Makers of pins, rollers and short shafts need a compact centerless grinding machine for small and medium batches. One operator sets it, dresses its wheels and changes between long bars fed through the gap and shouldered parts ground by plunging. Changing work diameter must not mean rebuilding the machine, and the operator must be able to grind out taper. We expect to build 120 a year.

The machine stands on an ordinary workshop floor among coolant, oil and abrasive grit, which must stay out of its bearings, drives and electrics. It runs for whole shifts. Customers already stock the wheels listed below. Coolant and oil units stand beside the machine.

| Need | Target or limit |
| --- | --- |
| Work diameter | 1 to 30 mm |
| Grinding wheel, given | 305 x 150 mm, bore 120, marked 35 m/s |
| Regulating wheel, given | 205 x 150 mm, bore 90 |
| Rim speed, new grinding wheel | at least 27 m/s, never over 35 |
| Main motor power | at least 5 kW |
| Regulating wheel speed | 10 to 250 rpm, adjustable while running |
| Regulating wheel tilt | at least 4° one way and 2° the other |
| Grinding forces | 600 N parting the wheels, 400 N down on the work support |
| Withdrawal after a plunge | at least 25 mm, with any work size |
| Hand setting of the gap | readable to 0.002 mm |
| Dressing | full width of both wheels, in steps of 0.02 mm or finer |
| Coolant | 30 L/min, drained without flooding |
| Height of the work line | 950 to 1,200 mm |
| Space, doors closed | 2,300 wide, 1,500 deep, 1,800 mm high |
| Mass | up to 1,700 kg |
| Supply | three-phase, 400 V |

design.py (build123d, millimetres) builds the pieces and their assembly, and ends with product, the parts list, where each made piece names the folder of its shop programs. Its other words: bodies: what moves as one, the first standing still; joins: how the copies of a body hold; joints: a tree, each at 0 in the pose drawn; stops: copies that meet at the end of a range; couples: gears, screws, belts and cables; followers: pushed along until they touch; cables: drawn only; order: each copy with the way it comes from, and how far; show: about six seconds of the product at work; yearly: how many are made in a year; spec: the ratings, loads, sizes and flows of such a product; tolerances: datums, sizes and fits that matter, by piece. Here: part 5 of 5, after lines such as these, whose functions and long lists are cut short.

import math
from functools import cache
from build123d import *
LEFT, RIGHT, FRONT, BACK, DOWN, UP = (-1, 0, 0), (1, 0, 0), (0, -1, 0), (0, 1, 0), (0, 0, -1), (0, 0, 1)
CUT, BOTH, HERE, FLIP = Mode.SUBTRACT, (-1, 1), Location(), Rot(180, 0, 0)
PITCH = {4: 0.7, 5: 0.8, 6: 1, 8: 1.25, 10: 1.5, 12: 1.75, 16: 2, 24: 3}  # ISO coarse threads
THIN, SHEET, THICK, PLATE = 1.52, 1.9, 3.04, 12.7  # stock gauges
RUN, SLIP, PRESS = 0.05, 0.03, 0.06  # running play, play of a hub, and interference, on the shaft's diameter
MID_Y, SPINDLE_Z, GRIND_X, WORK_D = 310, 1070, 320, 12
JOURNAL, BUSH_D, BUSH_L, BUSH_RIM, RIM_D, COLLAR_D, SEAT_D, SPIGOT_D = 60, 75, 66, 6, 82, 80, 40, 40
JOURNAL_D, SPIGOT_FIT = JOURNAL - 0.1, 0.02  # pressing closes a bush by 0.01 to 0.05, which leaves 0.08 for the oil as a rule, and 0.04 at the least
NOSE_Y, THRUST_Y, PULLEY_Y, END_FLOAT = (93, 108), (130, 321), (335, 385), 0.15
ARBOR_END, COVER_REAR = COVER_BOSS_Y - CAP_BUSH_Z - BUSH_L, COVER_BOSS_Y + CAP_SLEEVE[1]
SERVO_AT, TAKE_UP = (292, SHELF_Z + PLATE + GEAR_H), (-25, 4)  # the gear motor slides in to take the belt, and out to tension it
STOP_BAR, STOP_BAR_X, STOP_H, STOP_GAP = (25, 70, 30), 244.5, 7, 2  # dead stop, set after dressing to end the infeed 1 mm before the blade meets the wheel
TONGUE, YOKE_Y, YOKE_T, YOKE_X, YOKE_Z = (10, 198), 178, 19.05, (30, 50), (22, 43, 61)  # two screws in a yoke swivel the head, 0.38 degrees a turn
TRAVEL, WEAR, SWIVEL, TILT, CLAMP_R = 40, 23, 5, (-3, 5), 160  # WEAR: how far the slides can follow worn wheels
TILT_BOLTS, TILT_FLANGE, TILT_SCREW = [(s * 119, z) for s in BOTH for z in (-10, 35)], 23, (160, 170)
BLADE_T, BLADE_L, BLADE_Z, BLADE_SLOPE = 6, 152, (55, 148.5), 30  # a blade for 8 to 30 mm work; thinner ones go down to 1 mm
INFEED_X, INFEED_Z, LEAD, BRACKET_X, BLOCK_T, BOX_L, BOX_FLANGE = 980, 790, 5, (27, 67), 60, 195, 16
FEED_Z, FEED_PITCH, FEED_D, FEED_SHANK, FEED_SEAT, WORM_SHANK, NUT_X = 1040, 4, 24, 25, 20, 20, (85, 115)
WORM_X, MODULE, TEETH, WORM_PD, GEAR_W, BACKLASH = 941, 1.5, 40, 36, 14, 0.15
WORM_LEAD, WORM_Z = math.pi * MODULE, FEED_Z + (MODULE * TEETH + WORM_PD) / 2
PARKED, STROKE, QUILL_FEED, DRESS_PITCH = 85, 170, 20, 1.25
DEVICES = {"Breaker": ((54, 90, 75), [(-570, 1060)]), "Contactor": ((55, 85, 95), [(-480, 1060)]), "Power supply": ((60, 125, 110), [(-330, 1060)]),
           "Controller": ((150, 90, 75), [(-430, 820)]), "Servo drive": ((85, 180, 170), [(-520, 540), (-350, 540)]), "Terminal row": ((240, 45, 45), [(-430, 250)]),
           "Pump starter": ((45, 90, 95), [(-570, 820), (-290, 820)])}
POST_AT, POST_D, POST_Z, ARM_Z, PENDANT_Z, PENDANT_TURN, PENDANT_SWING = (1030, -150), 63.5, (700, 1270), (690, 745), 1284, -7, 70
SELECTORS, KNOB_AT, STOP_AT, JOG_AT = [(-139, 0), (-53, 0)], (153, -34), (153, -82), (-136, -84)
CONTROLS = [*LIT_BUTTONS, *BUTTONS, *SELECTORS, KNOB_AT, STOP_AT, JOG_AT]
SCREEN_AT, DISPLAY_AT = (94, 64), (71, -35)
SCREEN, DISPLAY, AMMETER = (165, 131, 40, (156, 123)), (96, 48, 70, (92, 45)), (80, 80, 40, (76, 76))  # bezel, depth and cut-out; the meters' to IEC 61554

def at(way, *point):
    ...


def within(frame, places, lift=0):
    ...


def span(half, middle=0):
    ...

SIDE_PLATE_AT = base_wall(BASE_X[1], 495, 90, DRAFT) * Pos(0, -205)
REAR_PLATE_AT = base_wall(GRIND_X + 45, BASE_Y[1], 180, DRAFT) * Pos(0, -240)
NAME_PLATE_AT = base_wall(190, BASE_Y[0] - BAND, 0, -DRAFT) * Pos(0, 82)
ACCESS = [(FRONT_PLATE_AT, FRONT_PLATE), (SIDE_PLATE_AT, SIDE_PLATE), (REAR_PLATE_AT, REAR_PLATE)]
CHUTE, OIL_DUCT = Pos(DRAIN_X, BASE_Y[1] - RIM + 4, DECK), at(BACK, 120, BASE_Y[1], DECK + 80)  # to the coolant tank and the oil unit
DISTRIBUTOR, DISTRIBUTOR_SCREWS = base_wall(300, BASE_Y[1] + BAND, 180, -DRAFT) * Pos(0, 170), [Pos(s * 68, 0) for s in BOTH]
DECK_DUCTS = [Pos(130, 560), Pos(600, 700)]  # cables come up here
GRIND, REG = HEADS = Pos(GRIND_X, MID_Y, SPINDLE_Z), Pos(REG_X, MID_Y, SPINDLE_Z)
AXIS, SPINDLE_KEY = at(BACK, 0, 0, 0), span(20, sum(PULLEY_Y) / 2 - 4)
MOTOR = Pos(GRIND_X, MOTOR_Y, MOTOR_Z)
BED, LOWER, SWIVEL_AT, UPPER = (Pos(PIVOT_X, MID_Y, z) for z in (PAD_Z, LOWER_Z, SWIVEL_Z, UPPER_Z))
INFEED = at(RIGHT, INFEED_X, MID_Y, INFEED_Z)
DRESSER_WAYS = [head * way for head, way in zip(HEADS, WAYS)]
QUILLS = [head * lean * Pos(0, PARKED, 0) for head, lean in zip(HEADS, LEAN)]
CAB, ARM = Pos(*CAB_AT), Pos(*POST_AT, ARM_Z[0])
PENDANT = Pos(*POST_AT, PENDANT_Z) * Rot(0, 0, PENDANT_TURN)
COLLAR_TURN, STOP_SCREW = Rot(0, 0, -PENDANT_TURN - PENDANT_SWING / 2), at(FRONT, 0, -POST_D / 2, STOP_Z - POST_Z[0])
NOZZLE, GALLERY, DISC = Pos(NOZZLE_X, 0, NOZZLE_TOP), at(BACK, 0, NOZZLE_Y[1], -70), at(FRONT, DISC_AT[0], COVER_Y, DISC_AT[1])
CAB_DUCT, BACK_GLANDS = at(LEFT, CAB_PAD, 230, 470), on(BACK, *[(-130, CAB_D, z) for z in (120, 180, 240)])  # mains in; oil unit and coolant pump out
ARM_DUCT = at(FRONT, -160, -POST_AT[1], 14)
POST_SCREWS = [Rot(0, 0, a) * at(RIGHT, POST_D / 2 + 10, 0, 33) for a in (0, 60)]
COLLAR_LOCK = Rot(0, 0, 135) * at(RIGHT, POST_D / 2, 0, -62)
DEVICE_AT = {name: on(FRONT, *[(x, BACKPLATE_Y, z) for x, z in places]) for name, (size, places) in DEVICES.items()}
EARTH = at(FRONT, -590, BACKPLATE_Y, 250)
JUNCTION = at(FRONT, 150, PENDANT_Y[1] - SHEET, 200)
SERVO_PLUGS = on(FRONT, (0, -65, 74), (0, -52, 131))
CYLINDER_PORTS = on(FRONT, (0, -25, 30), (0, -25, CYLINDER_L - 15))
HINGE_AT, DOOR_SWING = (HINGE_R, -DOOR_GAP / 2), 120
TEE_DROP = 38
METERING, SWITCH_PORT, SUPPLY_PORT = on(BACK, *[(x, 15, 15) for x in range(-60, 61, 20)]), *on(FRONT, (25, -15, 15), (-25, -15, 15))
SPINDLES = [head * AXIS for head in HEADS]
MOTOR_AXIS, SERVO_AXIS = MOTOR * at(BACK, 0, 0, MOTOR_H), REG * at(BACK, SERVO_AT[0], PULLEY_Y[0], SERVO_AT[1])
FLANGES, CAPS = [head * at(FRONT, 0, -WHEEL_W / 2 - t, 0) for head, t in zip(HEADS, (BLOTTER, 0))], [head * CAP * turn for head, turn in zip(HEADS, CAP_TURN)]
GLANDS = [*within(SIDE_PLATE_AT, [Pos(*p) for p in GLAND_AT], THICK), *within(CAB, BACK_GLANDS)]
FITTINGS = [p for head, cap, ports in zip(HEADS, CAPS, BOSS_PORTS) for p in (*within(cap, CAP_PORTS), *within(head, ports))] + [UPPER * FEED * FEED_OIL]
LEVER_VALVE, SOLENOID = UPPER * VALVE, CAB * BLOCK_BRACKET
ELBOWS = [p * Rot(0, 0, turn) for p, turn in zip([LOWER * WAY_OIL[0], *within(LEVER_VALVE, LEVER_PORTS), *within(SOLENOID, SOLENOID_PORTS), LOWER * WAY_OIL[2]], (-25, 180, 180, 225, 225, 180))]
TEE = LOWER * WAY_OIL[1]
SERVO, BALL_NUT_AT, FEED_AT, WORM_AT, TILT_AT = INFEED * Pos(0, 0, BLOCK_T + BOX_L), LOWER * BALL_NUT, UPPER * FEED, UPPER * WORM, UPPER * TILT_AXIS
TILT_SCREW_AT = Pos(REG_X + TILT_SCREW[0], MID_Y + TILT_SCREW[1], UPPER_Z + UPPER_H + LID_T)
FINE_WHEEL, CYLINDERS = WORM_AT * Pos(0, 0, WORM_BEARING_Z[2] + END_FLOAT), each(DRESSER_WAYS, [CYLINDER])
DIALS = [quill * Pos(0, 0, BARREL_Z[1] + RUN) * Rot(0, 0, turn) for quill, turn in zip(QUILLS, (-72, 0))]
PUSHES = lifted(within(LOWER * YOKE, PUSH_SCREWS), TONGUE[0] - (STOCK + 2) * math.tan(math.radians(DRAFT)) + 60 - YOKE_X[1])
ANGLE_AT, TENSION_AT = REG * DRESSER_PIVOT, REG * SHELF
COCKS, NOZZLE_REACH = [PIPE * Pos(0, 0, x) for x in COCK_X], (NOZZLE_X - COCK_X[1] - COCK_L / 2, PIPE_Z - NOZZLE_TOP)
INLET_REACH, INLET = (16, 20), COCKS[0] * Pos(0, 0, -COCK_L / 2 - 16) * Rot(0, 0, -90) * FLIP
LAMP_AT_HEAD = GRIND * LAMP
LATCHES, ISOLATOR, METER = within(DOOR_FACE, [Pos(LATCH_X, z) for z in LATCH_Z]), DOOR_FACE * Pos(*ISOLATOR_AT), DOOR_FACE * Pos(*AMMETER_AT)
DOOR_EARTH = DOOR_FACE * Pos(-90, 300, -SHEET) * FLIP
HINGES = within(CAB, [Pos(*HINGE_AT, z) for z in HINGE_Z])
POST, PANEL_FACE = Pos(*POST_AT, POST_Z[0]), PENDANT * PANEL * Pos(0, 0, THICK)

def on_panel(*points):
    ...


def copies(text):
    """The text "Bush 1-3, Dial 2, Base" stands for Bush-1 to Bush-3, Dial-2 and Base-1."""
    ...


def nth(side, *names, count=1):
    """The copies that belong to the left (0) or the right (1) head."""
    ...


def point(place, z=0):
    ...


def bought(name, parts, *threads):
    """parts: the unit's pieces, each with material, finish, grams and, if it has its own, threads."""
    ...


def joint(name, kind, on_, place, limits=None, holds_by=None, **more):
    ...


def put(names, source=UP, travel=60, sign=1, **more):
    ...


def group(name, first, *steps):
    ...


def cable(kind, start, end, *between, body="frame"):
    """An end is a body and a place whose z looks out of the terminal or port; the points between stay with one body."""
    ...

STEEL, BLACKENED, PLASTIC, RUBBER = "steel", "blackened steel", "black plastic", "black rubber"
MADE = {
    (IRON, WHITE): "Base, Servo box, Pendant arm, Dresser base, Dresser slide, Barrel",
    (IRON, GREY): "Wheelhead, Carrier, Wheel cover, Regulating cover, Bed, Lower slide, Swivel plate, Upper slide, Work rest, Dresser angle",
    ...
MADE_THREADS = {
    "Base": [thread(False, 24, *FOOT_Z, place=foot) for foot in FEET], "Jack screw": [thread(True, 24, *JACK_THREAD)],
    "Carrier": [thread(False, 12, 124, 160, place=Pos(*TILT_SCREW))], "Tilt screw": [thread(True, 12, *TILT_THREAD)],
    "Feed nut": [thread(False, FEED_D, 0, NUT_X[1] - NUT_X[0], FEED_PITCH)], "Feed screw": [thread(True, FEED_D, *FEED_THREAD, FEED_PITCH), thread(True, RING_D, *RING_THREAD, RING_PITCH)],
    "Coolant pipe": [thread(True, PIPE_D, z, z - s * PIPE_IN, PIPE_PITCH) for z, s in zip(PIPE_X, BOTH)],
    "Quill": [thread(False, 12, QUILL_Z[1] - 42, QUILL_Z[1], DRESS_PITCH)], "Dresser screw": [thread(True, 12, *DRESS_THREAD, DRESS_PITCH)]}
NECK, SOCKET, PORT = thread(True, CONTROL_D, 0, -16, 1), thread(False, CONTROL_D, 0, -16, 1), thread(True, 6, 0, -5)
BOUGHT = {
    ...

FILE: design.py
    **bought("push button, 22 mm", {"Button bezel": ("zinc", "chrome", 25, NECK), "Button": ("PA6", "#3c3c42 plastic", 3)}),
    **bought("selector switch, 22 mm", {"Selector bezel": ("zinc", "chrome", 25, NECK), "Selector": ("PA6", PLASTIC, 5)}),
    **bought("potentiometer 10k with knob, 22 mm", {"Speed knob bezel": ("PA6", PLASTIC, 15, NECK), "Speed knob": ("aluminium", "chrome", 12)}),
    **bought("emergency stop, 40 mm head, 22 mm", {"Emergency stop collar": ("PA6", "#f0cc18 plastic", 20, NECK), "Emergency stop": ("PA6", "#e83a42 plastic", 15)}),
    **bought("jog pulse dial, 100 steps, 22 mm, 24 V", {"Jog dial bezel": ("aluminium", "aluminium", 90, NECK), "Jog dial": ("aluminium", "#d8d8dc paint", 110)}),
    **bought("contact block with M22 fixing ring, 24 V", {"Contact block": ("PA6", "grey plastic", 30, SOCKET)}),

    **bought("touch screen 5.7 inch, 24 V 10 W", {"Touch screen": ("ABS", "#3b3d45 plastic", 600), "Touch screen glass": ("glass", "#1d4a88 plastic", 50)}),
    **bought("LED tachometer 96 x 48, 24 V", {"Speed display": ("ABS", "#3b3d45 plastic", 150), "Speed display window": ("acrylic", "#a01218 plastic", 8)})}

SIDES, DRESSER_GIBS = ("left", "right"), ("7-9", "10-12")
BODIES = {
    "frame": "Base",
    "motor": "Motor shaft, Motor pulley, End washer 1, End screw 1",
    "grinding spindle": "Grinding arbor, Grinding wheel, Grinding flange, Spindle pulley, End washer 2, End screw 2, Spindle, Thrust collar, Spindle key, Spindle screw 1-6, Grinding flange screw 1-6, "
                        "Shim, Blotter 1-2, Balance weight 1-3, Weight screw 1-3",
    "ball screw": "Ball screw, Bearing inner ring, Lock nut, Coupling, Infeed servo shaft",

    "infeed": "Lower slide, Long gib, Gib screw 1-4, Gib nut 1-4, Slide lock, Nut bracket, Bracket screw 1-4, Ball nut, Ball nut screw 1-4, Oil elbow, Oil elbow 6, Oil tee, Work rest, Rest screw 1-2, Blade, Blade screw 1-3, "
              "Apron, Flap, Skirt screw 1-4, Way cover, Way cover screw 1-2, Pivot pin 1, Clamp bar 1-2, Swivel screw 1-4, Lock pad, Stop bar, Stop bar screw 1-2, Dead stop screw, Dead stop nut, "
              "Blade washer 1-3, Front guide 1-2, Rear guide 1-2, Guide plate screw 1-8, End stop, End stop rod, End stop nut 1-2, End stop screw 1-2, Yoke, Yoke screw 1-2",
    "left push": "Push screw 1", "right push": "Push screw 2",
    "swivel": "Swivel plate, Feed nut, Feed nut screw 1-2",
    "setting": "Upper slide, Gib 1, Gib screw 5-6, Gib nut 5-6, Gib lock, Feed housing, Oil fitting 11, Housing screw 1-4, Worm bearing, Worm bearing screw 1-3, Top cover, Top cover screw 1-4, "
               "Lever valve, Valve screw 1-2, Oil elbow 2-3",
    "hand feed": "Feed screw, Worm wheel, Feed sleeve, Feed lock nut, Handwheel key 1, Handwheel, Fine feed knob",
    "fine feed": "Worm, Handwheel key 2, Fine handwheel, Handwheel washer, Handwheel screw",
    "tilt": "Carrier, Pivot pin 2, Tilt bolt 1-4, Tilt washer 1-4, Bush 4-6, Spindle seal 3-4, Cover seal 2, Dowel 2, Locating pin 2, Regulating cover, Cover screw 6-8, Bearing cap 2, Cap centre 2, Cap screw 4-6, Oil fitting 6-10, "
            "Gear motor, Gear motor screw 1-4, Timing belt, Belt cover back, Standoff 3-4, Belt cover, Guard screw 3-4, Tension plate, Tension washer 1-3, Tension bolt 1-3, "
            "Pivot pin 3, Dresser washer 1-2, Dresser bolt 1-2",
    "dresser swivel": "Dresser angle, Dresser base 2, Dresser base screw 5-8, Cylinder bracket 2, Cylinder screw 3-4, Cylinder 2",
    "tilt screw": "Tilt screw",
    "gear motor": "Gear motor shaft, Small timing pulley, End washer 4, End screw 4",
    "regulating spindle": "Regulating arbor, Regulating wheel, Regulating flange, Large timing pulley, End washer 3, End screw 3, Spindle 2, Thrust collar 2, Spindle key 2, Spindle screw 7-12, "
                          "Regulating flange screw 1-6, Shim 2",
    **{f"{SIDES[s]} traverse": f"{nth(s, 'Dresser slide', 'End plate', 'Barrel', 'Guide screw', 'Quill lock', 'Piston rod', 'Barrel stop', 'Oil plug')}, "
                               f"{nth(s, 'Barrel screw', 'End plate screw', 'Barrel stop screw', count=2)}, Gib {s + 2}, Gib screw {DRESSER_GIBS[s]}, Gib nut {DRESSER_GIBS[s]}" for s in (0, 1)},
    **{f"{SIDES[s]} dial": f"{nth(s, 'Dresser screw', 'Dial', 'Dial screw', 'Dial handle')}, {nth(s, 'Handle screw', count=2)}" for s in (0, 1)},
    "left quill": "Quill 1, Short diamond", "right quill": "Quill 2, Long diamond",
    "valve lever": "Valve lever", "main cock": "Coolant valve handle 1", "nozzle cock": "Coolant valve handle 2",
    "door": "Door, Door leaf 1-3, Latch 1-2, Latch nut 1-2, Isolator plate, Isolator switch, Ammeter, Ammeter face, Earth stud, Earth washer, Earth nut",
    "lower latch": "Latch handle 1, Latch cam 1", "upper latch": "Latch handle 2, Latch cam 2", "isolator": "Isolator handle",
    "pendant": "Collar, Pendant lock, Collar screw 1-4, Pendant floor, Pendant hood, Pendant frame, Junction block, Junction screw 1-2, Panel, Panel screw 1-4, Lit button bezel 1-5, Red lens, Green lens 1-3, White lens, "
               "Button bezel 1-7, Button 1-7, Selector bezel 1-2, Selector 1-2, Speed knob bezel, Speed knob, Emergency stop collar, Emergency stop, Jog dial bezel, Contact block 1-17, "
               "Touch screen, Touch screen glass, Speed display, Speed display window",
    "jog dial": "Jog dial"}
JOINS = {
    "rests": [*[f"Foot pad {n}, Jack screw {n}" for n in range(1, 5)], "Access cap, Servo box"],
    "press": [*[f"{part}, {head}" for head, parts in {
        "Wheelhead": "Bush 1, Bush 2, Spindle seal 1, Spindle seal 2, Dowel 1, Locating pin 1", "Carrier": "Bush 4, Bush 5, Spindle seal 3, Spindle seal 4, Dowel 2, Locating pin 2, Pivot pin 2, Pivot pin 3",
        "Lower slide": "Pivot pin 1", "Grinding arbor": "Spindle 1", "Regulating arbor": "Spindle 2", "Worm wheel": "Feed sleeve",
        "Bearing cap 1": "Bush 3, Cover seal 1, Cap centre 1", "Bearing cap 2": "Bush 6, Cover seal 2, Cap centre 2"}.items() for part in parts.split(", ")]],
    "glue": ["Data plate, Wheel cover", "Ammeter face, Ammeter", "Seal carrier, Cabinet frame"],
    "clamp": ["Coupling, Ball screw", "Coupling, Infeed servo shaft"],
    "snap": ["Ammeter, Door", "Touch screen, Panel", "Speed display, Panel", "Grommet, Cabinet side"],
    "weld": [*[f"Cabinet {a}, Cabinet {b}" for a in ("shell", "side") for b in ("back", "frame")], "Cabinet shell, Cabinet side", "Backplate, Cabinet back", "Guard wing, Cabinet back", "Earth stud, Door",
             *[f"Cabinet bar {n}, Cabinet {wall}" for n in (1, 2) for wall in ("side", "back", "frame")],
             *[f"Frame leaf {n}, Cabinet side" for n in (1, 2, 3)], *[f"Door leaf {n}, Door" for n in (1, 2, 3)],
             "Pendant hood, Pendant floor", "Pendant frame, Pendant hood", "Pendant frame, Pendant floor"]}

CLOSING = -(WORK_D - BLADE_T) / 2  # with new wheels and this blade
TILT_TURNS = [360 * TILT_SCREW[1] * math.tan(math.radians(a)) / PITCH[12] for a in TILT]
PUSH_BACK = 360 * (TONGUE[1] * math.tan(math.radians(SWIVEL)) + 0.5) / PITCH[8]

JOINTS = [
    joint("motor", "hinge", "frame", MOTOR_AXIS),
    joint("grinding spindle", "hinge", "frame", SPINDLES[0]),
    joint("ball screw", "hinge", "frame", INFEED * FLIP, [360 * x / LEAD for x in (-STOP_GAP, TRAVEL)], "Infeed servo shaft, Infeed servo"),
    joint("infeed", "slide", "frame", LOWER * at(RIGHT, 0, 0, 0), (-STOP_GAP, TRAVEL)),
    joint("swivel", "hinge", "infeed", SWIVEL_AT, span(SWIVEL), "Clamp bar, Swivel plate", after={"fine feed": 360 * TEETH * 32 / FEED_PITCH, "left push": PUSH_BACK, "right push": PUSH_BACK}),
    *[joint(f"{side} push", "screw", "infeed", place, (0, PUSH_BACK), pitch=PITCH[8]) for side, place in zip(SIDES, PUSHES)],
    joint("setting", "slide", "swivel", UPPER * at(RIGHT, 0, 0, 0), (CLOSING, TRAVEL), "Gib lock, Gib"),
    joint("hand feed", "hinge", "setting", FEED_AT),
    joint("fine feed", "hinge", "setting", WORM_AT * FLIP, [360 * TEETH * x / FEED_PITCH for x in (CLOSING, TRAVEL)]),
    joint("tilt", "hinge", "setting", TILT_AT, TILT, "Tilt washer, Upper slide"),
    joint("tilt screw", "screw", "tilt", TILT_SCREW_AT * FLIP, TILT_TURNS, pitch=PITCH[12]),
    joint("gear motor", "hinge", "tilt", SERVO_AXIS),
    joint("regulating spindle", "hinge", "tilt", SPINDLES[1]),
    joint("dresser swivel", "hinge", "tilt", ANGLE_AT, TILT, "Dresser washer, Dresser angle"),
    *[j for s, (side, head) in enumerate(zip(SIDES, ("frame", "dresser swivel"))) for j in (
        joint(f"{side} traverse", "slide", head, CYLINDERS[s] * FLIP, (0, STROKE), nth(s, "Piston rod", "Cylinder")),
        joint(f"{side} dial", "hinge", f"{side} traverse", DIALS[s], [360 * z / DRESS_PITCH for z in (-3, QUILL_FEED)]),
        joint(f"{side} quill", "slide", f"{side} traverse", QUILLS[s] * FLIP, (-3, QUILL_FEED), nth(s, "Quill lock", "Quill")))],
    joint("valve lever", "hinge", "setting", LEVER_VALVE * Pos(-12, 4, 108), span(25), "Valve lever, Lever valve"),
    *[joint(name, "hinge", "frame", cock * AXIS, (0, 90), nth(s, "Coolant valve handle", "Coolant valve")) for s, (name, cock) in enumerate(zip(("main cock", "nozzle cock"), COCKS))],
    joint("door", "hinge", "frame", HINGES[1], (0, DOOR_SWING), "hand", after={"lower latch": 90, "upper latch": 90}),
    *[joint(name, "hinge", "door", latch, (0, 90), nth(s, "Latch handle", "Latch")) for s, (name, latch) in enumerate(zip(("lower latch", "upper latch"), LATCHES))],
    joint("isolator", "hinge", "door", ISOLATOR, (0, 90), "Isolator handle, Isolator plate"),
    joint("pendant", "hinge", "frame", PENDANT, (0, PENDANT_SWING), "Pendant lock, Post"),
    joint("jog dial", "hinge", "pendant", *on_panel(JOG_AT))]
STOPS = [("infeed", -STOP_GAP, "Dead stop screw, Bed"), ("infeed", TRAVEL, "Nut bracket, Bed"), ("setting", CLOSING, "Regulating wheel, Blade"), ("setting", TRAVEL, "Upper slide, Feed nut"),
         *[("swivel", a, "Swivel plate, Swivel screw") for a in span(SWIVEL)], *[("tilt", a, "Tilt bolt, Upper slide") for a in TILT], *[("dresser swivel", a, "Dresser bolt, Dresser angle") for a in TILT],
         *[(f"{SIDES[s]} quill", z, nth(s, "Quill", "Guide screw")) for s in (0, 1) for z in (-3, QUILL_FEED)], *[("pendant", a, "Collar, Stop screw") for a in (0, PENDANT_SWING)],
         ("door", DOOR_SWING, "Door, Frame leaf")]
COUPLES = [("grinding spindle", "motor", "Spindle pulley, Motor pulley", {"belt": "V-belt-1"}),
           ("regulating spindle", "gear motor", "Large timing pulley, Small timing pulley", {"belt": "Timing belt-1"}),
           ("infeed", "ball screw", "Ball nut, Ball screw", {"ratio": LEAD / 360}),
           ("hand feed", "fine feed", "Worm wheel, Worm", {"ratio": 1 / TEETH}),
           ("setting", "hand feed", "Feed nut, Feed screw", {"ratio": FEED_PITCH / 360}),
           *[(f"{SIDES[s]} quill", f"{SIDES[s]} dial", nth(s, "Quill", "Dresser screw"), {"ratio": DRESS_PITCH / 360}) for s in (0, 1)]]


BALANCING = [*[put(f"Balance weight {n}", FRONT, 130, turn={"at": point(FLANGES[0]), "axis": list(FRONT), "angle": a}) for n, a in ((1, -90), (2, -30), (3, 30))], put("Weight screw 1-3", FRONT)]


def head_steps(s):
    side, kind, quill, ways = SIDES[s], ("Grinding", "Regulating")[s], QUILLS[s], DRESSER_WAYS[s]

    def own(name, count=1):
        return nth(s, name, count=count)

    return [
        put(f"Bush {3 * s + 1}", FRONT, 340), put(f"Bush {3 * s + 2}", BACK, 90), put(f"Spindle seal {2 * s + 1}", FRONT, 280), put(f"Spindle seal {2 * s + 2}", BACK), put(nth(s, "Dowel", "Locating pin"), FRONT),
        *[put("Pivot pin 3", quill), put("Dresser angle", quill), put("Dresser washer 1-2", quill), put("Dresser bolt 1-2", quill)] * s,
        put(own("Dresser base"), ways), put(own("Dresser base screw", 4), ways, 70),
        group(f"{side} slide", own("Dresser slide"), put(own("Barrel stop"), ways), put(own("Barrel stop screw", 2), ways)),
        group(f"{side} barrel", own("Barrel"), put(own("Dresser screw"), quill, 200, -1), put(own("Dial"), quill), put(own("Dial screw"), DIALS[s] * at(RIGHT, 0, 0, 0)), put(own("Dial handle"), quill),
              put(own("Handle screw", 2), quill), put(f"@{side} slide", ways, 60, -1), put(own("Barrel screw", 2), ways, 60, -1), put(f"Gib {s + 2}", FRONT, 290),
              put(f"Gib screw {DRESSER_GIBS[s]}", quill), put(f"Gib nut {DRESSER_GIBS[s]}", quill), put(own("End plate"), FRONT), put(own("End plate screw", 2), FRONT), put(own("Oil plug"), FRONT)),
        put(f"@{side} barrel", FRONT, 320), put(own("Quill"), quill, 140, -1), put(("Short diamond", "Long diamond")[s], quill, 30, -1), put(own("Guide screw"), ways, 24), put(own("Quill lock"), FRONT),
        put(own("Cylinder bracket"), BACK), put(own("Cylinder screw", 2), BACK), put(nth(s, "Cylinder", "Piston rod"), BACK, 90),
        group(f"{side} spindle", f"{kind} arbor", put(own("Spindle"), BACK), put(own("Spindle screw", 6), BACK), put(("Grinding wheel, Blotter 1-2", "Regulating wheel")[s], FRONT, 280),
              put(f"{kind} flange", FRONT, 130), put(f"{kind} flange screw 1-6", FRONT), *BALANCING * (not s)),
        put(f"@{side} spindle", FRONT, 540), put(own("Shim"), BACK, 70), put(own("Thrust collar"), BACK, 70), put(own("Spindle key"), RIGHT, 20), put(("Spindle pulley", "Large timing pulley")[s], BACK),
        put(f"End washer {s + 2}", BACK), put(f"End screw {s + 2}", BACK), put(("Wheel cover", "Regulating cover")[s], FRONT, 90), put(("Cover screw 1-5", "Cover screw 6-8")[s], FRONT),
        group(f"{side} cap", own("Bearing cap"), put(f"Bush {3 * s + 3}", BACK, 90), put(own("Cover seal"), BACK), *[put(f"Oil fitting {n + 1}", FITTINGS[n], 15) for n in (5 * s, 5 * s + 1)]),
        put(f"@{side} cap", FRONT, 90), put(own("Cap screw", 3), FRONT), put(own("Cap centre"), FRONT),
        *[put(f"Oil fitting {n + 1}", FITTINGS[n], 15) for n in range(5 * s + 2, 5 * s + 5)]]


def by_rear_window(lift):
    return [[0, 0, lift], [REAR_PLATE_AT.position.X - GRIND_X, 0, 0], [0, 700, 0]]


ORDER = [
    {"put": ["Base-1"]}, put("Jack screw 1-4", DOWN, 110), put("Foot pad 1-4", DOWN, 30), put("Motor rod 1-4", path=by_rear_window(100)), put("Motor nut 1-4", path=by_rear_window(100)),
    group("motor", "Motor plate", put("Motor, Motor shaft"), put("Motor bolt 1-4", UP, 31), put("Motor pulley", BACK, 90), put("End washer 1", BACK), put("End screw 1", BACK)),
    put("@motor", path=[[0, 0, 68], [REAR_PLATE_AT.position.X - GRIND_X, 0, 0], [0, 240, 0], [0, 0, -50], [0, 460, 0]]), put("Motor nut 5-8", path=by_rear_window(335)),
    group("ball screw", "Nut bracket", put("Ball nut, Ball screw", RIGHT, 130), put("Ball nut screw 1-4", RIGHT)),
    put("@ball screw", path=[[-200, 0, 0], [0, 0, 200]]), put("Bearing block", RIGHT, 170), put("Bearing outer ring, Bearing inner ring", RIGHT, 120), put("Bearing screw 1-4", RIGHT),
    put("Lock nut", RIGHT, 90), put("Servo box", RIGHT, 180), put("Box screw 1-4", RIGHT, 100),
    group("servo", "Infeed servo, Infeed servo shaft, Servo plug 1-2", put("Coupling", LEFT)), put("@servo", RIGHT, 130),
    put("Servo screw 1-4", RIGHT, 30), put("Bed", UP, 70), put("Bed screw 1-6", UP, 80),
    group("lower slide", "Lower slide", put("Long gib", LEFT, 620), put("Gib screw 1-4", BACK), put("Gib nut 1-4", BACK), put("Pivot pin 1")),
    put("@lower slide", LEFT, 620), put("Bracket screw 1-4"), put("Lock pad", FRONT), put("Slide lock, Oil elbow, Oil tee", FRONT, 50), put("Oil elbow 6", BACK, 15),
    group("dead stop", "Dead stop screw", put("Dead stop nut", LEFT, 70), put("Stop bar", LEFT, 70)), put("@dead stop", RIGHT, 60), put("Stop bar screw 1-2"), put("Access cap"), put("Way cover"), put("Way cover screw 1-2"),
    put("Swivel plate"), put("Clamp bar 1-2"), put("Swivel screw 1-4"), put("Yoke", BACK), put("Yoke screw 1-2", BACK), put("Push screw 1", LEFT), put("Push screw 2", RIGHT),
    group("upper slide", "Upper slide", put("Gib 1", RIGHT, 290), put("Gib screw 5-6", BACK), put("Gib nut 5-6", BACK)),
    put("@upper slide", RIGHT, 300), put("Gib lock", BACK), put("Feed nut", UP, 200), put("Feed nut screw 1-2", UP, 200),
    group("feed screw", "Feed housing", put("Feed sleeve", RIGHT, 150), put("Worm wheel", LEFT), put("Feed screw", LEFT, 200), put("Feed lock nut", RIGHT), put("Handwheel key 1", BACK, 20),
          put("Handwheel", RIGHT), put("Oil fitting 11", UP, 15)),
    put("@feed screw", RIGHT, 190), *[put(f"Housing screw {a}, Housing screw {b}", path=[[25, 0, 0], [0, y, 0]]) for a, b, y in ((1, 4, 150), (2, 3, -150))], put("Fine feed knob", RIGHT),
    put("Worm", FRONT, 170, lead=WORM_LEAD, at=point(WORM_AT)), put("Worm bearing", FRONT, 180), put("Worm bearing screw 1-3", FRONT), put("Handwheel key 2", RIGHT, 20), put("Fine handwheel", FRONT),
    put("Handwheel washer", FRONT), put("Handwheel screw", FRONT), put("Top cover"), put("Top cover screw 1-4"),
    put("Lever valve, Valve lever", RIGHT), put("Valve screw 1-2", RIGHT), put("Oil elbow 2-3", FRONT, 15), put("Apron"), put("Skirt screw 1-2"),
    group("regulating head", "Carrier", put("Pivot pin 2", RIGHT), *head_steps(1), put("Tension plate"), put("Tension washer 1-3"), put("Tension bolt 1-3"),
          put("Gear motor, Gear motor shaft"), put("Gear motor screw 1-4"), put("Small timing pulley", BACK),
          put("End washer 4", BACK), put("End screw 4", BACK), put("Belt cover back", BACK, 80), put("Standoff 3-4", BACK),
          put("Timing belt", in_place="wound"), put("Belt cover", BACK, 80), put("Guard screw 3-4", BACK)),
    put("@regulating head", LEFT, 420), put("Tilt screw", UP, 100),
    *[step for n, (y, _) in enumerate(TILT_BOLTS, 1) for step in (
        group(f"tilt bolt-{n}", f"Tilt bolt {n}", put(f"Tilt washer {n}", LEFT)), {"put": [f"@tilt bolt-{n}"], "path": [[38.5, 0, 0], [0, math.copysign(40, y), 0]]})],
    group("work rest", "Work rest", put("Blade", UP, 100), put("Blade washer 1-3", LEFT), put("Blade screw 1-3", LEFT), put("Front guide 1-2, Rear guide 1-2"), put("Guide plate screw 1-8")),
    put("@work rest", LEFT, 100), put("Rest screw 1-2"), put("Flap"), put("Skirt screw 3-4"),
    group("end stop", "End stop", put("End stop rod", FRONT, 130), put("End stop nut 1", FRONT, 70), put("End stop nut 2", BACK, 70)), put("@end stop", FRONT, 100), put("End stop screw 1-2", FRONT),
    group("grinding head", "Wheelhead", put("Pipe clamp"), put("Pipe clamp screw 1-2"),
          group("nozzle", "Nozzle", put("Gallery plug", BACK), put("Nozzle elbow"), put("Coolant valve 2, Coolant valve handle 2", LEFT), put("Coolant pipe", LEFT)),
          put("@nozzle", RIGHT, 230), put("Pipe knob"), put("Pipe guide screw", BACK), put("Coolant valve 1, Coolant valve handle 1", LEFT, 15), put("Inlet elbow", LEFT),
          *head_steps(0), put("Inspection disc, Data plate", FRONT), put("Disc screw", FRONT), put("Guard plate", FRONT, 340), put("Shield screw 1-4", RIGHT)),
    put("@grinding head", path=[[-29, 0, 0], [0, 0, 450]]), put("Head screw 1-4"), put("Belt guard back", BACK, 80), put("Standoff 1-2", BACK),
    put("V-belt", in_place="wound"), put("Belt guard", BACK, 80), put("Guard screw 1-2", BACK),
    put("Lamp base, Lamp knuckle 1-3, Lamp pivot 1-3, Lamp sleeve 1-4, Lower lamp arm, Upper lamp arm, Lamp neck, Lamp head, Lamp bezel, Lamp lens, Lamp grip"), put("Lamp screw 1-4", UP, 25),
    group("cabinet", "Cabinet back", put("Cabinet shell", FRONT), put("Cabinet side", RIGHT), put("Cabinet bar 1-2", FRONT, 600), put("Backplate", FRONT, 600), put("Cabinet frame", FRONT), put("Guard wing", BACK),
          put("Mesh guard", RIGHT), put("Mesh screw 1-3", FRONT, 20), put("Grommet", RIGHT), put("Cable gland 3-5", BACK), put("Gland nut 3-5", FRONT, 600),
          put("Breaker, Contactor, Power supply, Controller, Servo drive 1-2, Terminal row, Pump starter 1-2", FRONT, 600), put("Device screw 1-18, Earth screw", FRONT, 600), put("Seal carrier, Door seal", FRONT),
          put("Valve bracket", RIGHT), put("Solenoid valve", LEFT, 20), put("Valve bracket screw 1-4", RIGHT), put("Oil elbow 4-5", FRONT, 15), put("Spacer 1-4", RIGHT)),
    put("@cabinet", LEFT, 200), put("Cabinet bolt 1-4", path=[[-80, 0, 0], [0, -600, 0]]),
    group("door", "Door", put("Earth stud", BACK), put("Earth washer", BACK), put("Earth nut", BACK),
          put("Latch 1-2, Latch handle 1-2, Isolator plate, Isolator handle, Ammeter, Ammeter face", FRONT), put("Latch nut 1-2, Isolator switch", BACK), put("Latch cam 1-2", BACK)),
    put("@door", path=[[15, 0, 0], [0, -100, 0]]), put("Frame leaf 1-3, Door leaf 1-3", RIGHT, 20),
    put("Pendant arm", FRONT), put("Arm screw 1-4", FRONT), put("Post"), put("Post screw 1", POST_SCREWS[0]), put("Post screw 2", POST_SCREWS[1]),
    group("panel", "Panel", put("Lit button bezel 1-5, Red lens, Green lens 1-3, White lens, Button bezel 1-7, Button 1-7, Selector bezel 1-2, Selector 1-2, Speed knob bezel, Speed knob, "
                                "Emergency stop collar, Emergency stop, Jog dial bezel, Jog dial, Touch screen, Touch screen glass, Speed display, Speed display window", PANEL_FACE, 80),
          put("Contact block 1-17", PANEL_FACE, 60, -1)),
    group("pendant", "Pendant floor", put("Collar", DOWN), put("Collar screw 1-4"), put("Junction block", PANEL_FACE), put("Junction screw 1-2", PANEL_FACE), put("Pendant hood", UP, 300),
          put("Pendant frame", PANEL_FACE), put("@panel", PANEL_FACE, 120), put("Panel screw 1-4", PANEL_FACE)),
    put("@pendant", UP, 100), put("Stop screw", FRONT), put("Pendant lock", PENDANT * COLLAR_TURN * COLLAR_LOCK, 30),
    group("side plate", "Side plate", put("Cable gland 1-2", SIDE_PLATE_AT), put("Gland nut 1-2", SIDE_PLATE_AT, 20, -1)),
    *[step for n, (plate, (place, _)) in enumerate(zip(("Front plate", "@side plate", "Rear plate"), ACCESS)) for step in (put(plate, place), put(nth(n, "Plate screw", count=4), place))],
    put("Name plate", NAME_PLATE_AT), put("Name plate screw 1-4", NAME_PLATE_AT), put("Chute", BACK), put("Chute screw 1-2"),
    put("Oil distributor", DISTRIBUTOR), put("Distributor screw 1-2", DISTRIBUTOR), put("Pressure switch", DISTRIBUTOR * SWITCH_PORT, 15)]

def terminal(device, side, x=0, n=0):
    """On top of a device in the cabinet (1), or under it (-1)."""
    _, high, deep = DEVICES[device][0]
    return "frame", CAB * DEVICE_AT[device][n] * at((0, side, 0), x, side * high / 2, deep / 2)


def behind(body, place, depth, x=0):
    return body, place * Pos(x, 0, -depth) * FLIP


def elbow(body, n):
    return body, ELBOWS[n] * at(RIGHT, 20, 0, 13)


def fitting(n):
    return ("frame", "tilt", "setting")[n // 5], FITTINGS[n] * Pos(0, 0, 20)


def metered(n):
    return "frame", DISTRIBUTOR * METERING[n] * Pos(0, 0, 20)


CONDUIT, POWER, SIGNAL, WIRE, EARTH_WIRE, TUBE, HOSE = (18, RUBBER), (11, RUBBER), (7, "grey plastic"), (5, "grey plastic"), (4, "#9ab82a plastic"), (6, "#d5d8d0 plastic"), (9, RUBBER)
DUCT, DOWNWARD = [(-150, 230, 480), point(CAB_DUCT, 50), point(CAB_DUCT, -60)], [(-330, 230, 860), (-250, 215, 760)]
RISERS = [[(120, 330, 600), point(duct, 640), point(duct, 720), point(duct, 830)] for duct in DECK_DUCTS]
UNDER_HEAD, OIL_UNIT = [(715, 165, 984), (712, 470, 984), (690, 620, 880), (520, 770, 840)], ("frame", OIL_DUCT * FLIP)
TRAY = [(300, 90, 770), (110, 110, 770), (52, 190, 770), (50, 280, 775), (50, 560, 780), (70, 700, 800)]
OVER_RIM, TEE_ENDS = [(300, 790, 880), (300, 860, 895)], [("infeed", TEE * at((s, 0, 0), s * 20, -TEE_DROP, 13)) for s in BOTH]
JUNCTION_AT = ("pendant", PENDANT * JUNCTION * Pos(0, 0, 30))
SOLENOID_BACK, LEVER_BACK = [("frame", SOLENOID * at(RIGHT, 31, z, -28)) for z in (935, 980, 1002)], [("setting", LEVER_VALVE * at(RIGHT, 5, -10, z)) for z in (50, 70, 90)]
GEAR_PLUGS = within(REG * at(FRONT, SERVO_AT[0], 200, SERVO_AT[1]) * Rot(0, 0, 90), SERVO_PLUGS, 10)
CABLES = [  # every electric cable holds all its cores, the earth among them
    cable(CONDUIT, ("frame", GLANDS[2] * Pos(0, 0, 200) * FLIP), terminal("Terminal row", -1, 100), point(GLANDS[2], 30), point(GLANDS[2], -30), (-190, 260, 300)),
    cable(EARTH_WIRE, terminal("Terminal row", -1, -110), ("frame", CAB * EARTH * Pos(0, 0, 2))),
    cable(EARTH_WIRE, terminal("Terminal row", -1, -90), ("door", DOOR_EARTH * Pos(0, 0, 16)), (-330, 100, 340), (-150, -120, 400)),
    cable(POWER, terminal("Terminal row", 1, -100), behind("door", ISOLATOR, SHEET + 75, -15), (-330, 100, 420), (-110, -130, 480)),
    cable(POWER, behind("door", ISOLATOR, SHEET + 75, 15), terminal("Breaker", 1), (-110, -130, 620), (-400, 120, 1000), (-590, 220, 1320)),
    *[cable(POWER, terminal("Breaker", -1, x), end) for x, end in ((18, terminal("Contactor", -1, -18)), (6, terminal("Power supply", -1)))],
    *[cable(POWER, terminal("Breaker", -1, 12 * n - 18), terminal("Servo drive", 1, -25, n), (20 * n - 590, 210, 1090), (60 * n - 570, 190, 920)) for n in (0, 1)],

    *[cable(SIGNAL, terminal("Controller", side, x), end) for side, x, end in ((1, 60, terminal("Power supply", -1, 20)), (1, -40, terminal("Contactor", -1, 18)),
                                                                              (-1, -60, terminal("Servo drive", 1, 25)), (-1, 60, terminal("Servo drive", 1, 25, 1)))],
    # the controller lets the wheels start only while the oil pump runs and the pressure switch is closed
    *[run for n in (0, 1) for run in (
        cable(POWER, terminal("Breaker", -1, 12 - 24 * n), terminal("Pump starter", 1, -10, n)), cable(SIGNAL, terminal("Controller", 1, 20 * n - 10), terminal("Pump starter", 1, 12, n)),
        cable(POWER, terminal("Pump starter", -1, 0, n), ("frame", GLANDS[3 + n] * Pos(0, 0, 200) * FLIP), (-270, 120, 820), (-190, 230, 460), point(GLANDS[3 + n], -30), point(GLANDS[3 + n], 30)))],
    cable(SIGNAL, terminal("Controller", -1, 40), ("frame", DISTRIBUTOR * SWITCH_PORT * Pos(0, 0, 55)), *DOWNWARD, *DUCT, *RISERS[0], (190, 850, 890), (200, 915, 800), (230, 900, 670)),
    cable(SIGNAL, terminal("Contactor", -1, 8), behind("door", METER, AMMETER[2]), (-300, 100, 950), (-90, -100, 850)),
    cable(POWER, terminal("Contactor", -1, -5), ("frame", MOTOR * at(LEFT, -60, -110, 295)), (-480, 200, 1090), *DOWNWARD, *DUCT),
    cable(CONDUIT, ("frame", SERVO * SERVO_PLUGS[0] * Pos(0, 0, 80)), ("frame", GLANDS[0] * Pos(0, 0, 24)), (1320, 310, 497), (1330, 330, 370), (1298, 370, 268), (1215, 410, 228), (1109, 460, 260)),
    cable(CONDUIT, ("frame", SERVO * SERVO_PLUGS[1] * Pos(0, 0, 80)), ("frame", GLANDS[1] * Pos(0, 0, 24)), (1353, 310, 523), (1334, 352, 345), (1281, 392, 242), (1195, 430, 202), (1083, 475, 238)),
    *[cable(POWER, terminal("Servo drive", -1, x), ("frame", gland * Pos(0, 0, 24)), *DUCT, (400, 160, 420), point(gland, -150), point(gland, -20)) for x, gland in zip((20, -20), GLANDS)],
    *[cable(POWER, terminal("Servo drive", -1, x, 1), ("tilt", plug), *DUCT, *RISERS[1], (780, 770, 900), (1075, 730, 1150), (1060, 460, 1330)) for x, plug in zip((20, -20), GEAR_PLUGS)],
    cable(SIGNAL, terminal("Controller", -1, 20), ("frame", LAMP_AT_HEAD * at(BACK, 0, 27, 25)), *DOWNWARD, *DUCT, *RISERS[0], (180, 600, 1150), (285, 470, 1285), (297, 385, 1312), (299, 325, 1290)),
    cable(SIGNAL, terminal("Controller", -1, 0), SOLENOID_BACK[0], *DOWNWARD, *DUCT, *RISERS[0], (70, 520, 960)),
    cable(POWER, terminal("Controller", -1, -20), JUNCTION_AT, *DOWNWARD, *DUCT, (700, 120, 660), point(ARM * ARM_DUCT, -40), point(ARM * ARM_DUCT, 40), (950, -110, 700), (985, -127, 694), (1012, -141, 694),
          point(POST, 20), point(POST, 300), point(PENDANT, 30)),
    *[cable(WIRE, JUNCTION_AT, behind("pendant", place, depth)) for place, depth in (*[(p, THICK + 48) for p in on_panel(*CONTROLS)], *zip(on_panel(SCREEN_AT, DISPLAY_AT), (SCREEN[2], DISPLAY[2])))],
    # spindle oil: from the oil unit through the distributor to each bearing room, the ways and the feed housing, and back from each bush
    cable(TUBE, ("frame", OIL_DUCT), ("frame", DISTRIBUTOR * SUPPLY_PORT * Pos(0, 0, 20)), (170, 930, 760), (270, 925, 690)),
    cable(TUBE, fitting(0), metered(5), (207, 112, 1058), (151, 112, 1060), (118, 122, 1094), (80, 150, 1108), (62, 230, 1108), (60, 440, 1108), (55, 520, 1050), (50, 640, 910), *OVER_RIM),
    cable(TUBE, fitting(1), OIL_UNIT, (336, 115, 934), (340, 112, 870), *TRAY),
    cable(TUBE, fitting(2), metered(4), (250, 545, 1170), (170, 600, 1050), (170, 740, 920), *OVER_RIM),
    *[cable(TUBE, fitting(n), OIL_UNIT, (170, 560, 940), (140, 700, 830)) for n in (3, 4)],
    cable(TUBE, fitting(5), metered(0), (615, 115, 985), (700, 115, 992), (765, 125, 995), *UNDER_HEAD, *OVER_RIM, body="setting"),
    cable(TUBE, fitting(6), OIL_UNIT, (700, 115, 1124), (746, 115, 1085), (772, 122, 1012), *UNDER_HEAD, (200, 780, 825), body="setting"),
    cable(TUBE, fitting(7), metered(1), (545, 560, 1170), (505, 600, 1110), (490, 620, 960), (470, 750, 880), *OVER_RIM),
    *[cable(TUBE, fitting(n), OIL_UNIT, (640, 600, 920), (470, 750, 835)) for n in (8, 9)],
    cable(TUBE, fitting(10), metered(2), (1035, 330, 1170), (1020, 380, 1080), (1020, 460, 1000), (1000, 560, 950), (850, 760, 880), *OVER_RIM, body="setting"),
    cable(TUBE, elbow("infeed", 0), TEE_ENDS[0], (710, 116, 878), (770, 116, 864), body="infeed"),
    cable(TUBE, TEE_ENDS[1], metered(3), (900, 116, 866), (925, 100, 872), (900, 80, 790), *TRAY, *OVER_RIM),
    cable(TUBE, elbow("infeed", 5), metered(6), (560, 560, 885), (440, 720, 880), *OVER_RIM),
    # dressers: each valve has its own pressure and tank line, and two to its cylinder
    *[cable(HOSE, elbow("frame", n), OIL_UNIT, (20, 230, 1060 + 15 * (n - 3)), (30, 330, 930 + 15 * (n - 3)), (55, 700, 820)) for n in (3, 4)],
    *[cable(HOSE, valve, ("frame", CYLINDERS[0] * port * Pos(0, 0, 8)), (25, 480, 1130)) for valve, port in zip(SOLENOID_BACK[1:], CYLINDER_PORTS)],
    *[cable(HOSE, valve, ("dresser swivel", CYLINDERS[1] * port * Pos(0, 0, 8)), (1010, 640, 1130), (880, 770, 1130), (600, 770, 1200), (560, 730, 1290), body="setting") for valve, port in zip(LEVER_BACK, CYLINDER_PORTS)],
    *[cable(TUBE, elbow("setting", n), OIL_UNIT, (1035, 400, 990), (1000, 560, 960), (850, 760, 880), (470, 780, 835), body="setting") for n in (1, 2)]]


def fit(d, size, *places, ra=0.8):
    return [{"at": list(place), "d": d, "size": size, "ra": ra} for place in places]


TOLERANCES = {
    "Wheelhead, Carrier": fit(BUSH_D, "H7", *[(0, y, 0) for y in (THRUST_Y[0] + BUSH_L / 2, THRUST_Y[1] - BUSH_L / 2)], ra=1.6),
    "Bearing cap": fit(BUSH_D, "H7", (0, 0, -20), ra=1.6),
    "Bush": fit(JOURNAL, "H7", (0, 0, BUSH_L / 2)) + fit(BUSH_D + PRESS, "js7", (0, 0, BUSH_L / 2), ra=1.6),
    "Spindle": fit(JOURNAL_D, "js5", (0, 0, sum(THRUST_Y) / 2), ra=0.2),
    "Grinding arbor, Regulating arbor": fit(JOURNAL_D, "js5", (0, 0, ARBOR_END + BUSH_L / 2), ra=0.2)}

product = {
    "name": "Centerless grinding machine",
    "yearly": 120,
    "pieces": {**{name: {"folder": name.lower().replace(" ", "_"), "material": material, "finish": finish, **({"threads": MADE_THREADS[name]} if name in MADE_THREADS else {})}
                  for (material, finish), names in MADE.items() for name in names.split(", ")}, **BOUGHT},
    "bodies": {name: copies(text) for name, text in BODIES.items()},
    "joins": [[*copies(pair), kind] for kind, pairs in JOINS.items() for pair in pairs],
    "joints": JOINTS,
    "stops": [{"joint": name, "at": value, "between": copies(pair)} for name, value, pair in STOPS],
    "couples": [{"follows": follows, "drive": drive, "between": copies(pair), **how} for follows, drive, pair, how in COUPLES],
    "followers": [{"joint": "tilt", "between": ["Tilt screw-1", "Top cover-1"], "toward": -1}],
    "cables": CABLES,
    "order": ORDER,
    "tolerances": {name: {"general": "ISO 2768-mK", "features": features} for names, features in TOLERANCES.items() for name in names.split(", ")},
    "spec": {"volts": 400, "watts": 9000, "rpm": 1896, "size": [2080, None, 1610], "grams": 1470000,
             "work": [{"drive": "ball screw", "by": "motor", "out": "infeed", "travel": TRAVEL + STOP_GAP, "newtons": 2000, "rated": 7200},
                      {"drive": "fine feed", "by": "hand", "out": "setting", "travel": TRAVEL - CLOSING, "newtons": 1000},
                      *[{"drive": f"{side} dial", "by": "hand", "out": f"{side} quill", "travel": QUILL_FEED + 3, "newtons": 50} for side in SIDES]],
             "loads": [{"joint": "grinding spindle", "newton_metres": 28}, {"on": "Blade-1", "newtons": 400, "way": DOWN},
                       {"on": "Grinding wheel-1", "newtons": 600, "way": LEFT}, {"on": "Regulating wheel-1", "newtons": 600, "way": RIGHT}],
             "flows": [{"of": "water", "bar": 1, "in": point(INLET * at(FRONT, 0, 0, 0), INLET_REACH[0]), "out": point(GRIND * NOZZLE * Pos(5, 0, -100)), "bore": 6,
                        "open": {"main cock": 0, "nozzle cock": 0}}]},
    "show": [{"light": True, "move": {"ball screw": 1800}, "seconds": 1},
             {"move": {"motor": 720, "gear motor": 180, "left traverse": STROKE, "right traverse": STROKE}, "seconds": 1.5, "steady": True},
             {"move": {"motor": 1440, "gear motor": 360, "left traverse": 0, "right traverse": 0}, "seconds": 1.5, "steady": True},
             {"move": {"motor": 2520, "gear motor": 630, "ball screw": 0, "fine feed": -360}, "seconds": 2, "steady": True}]}
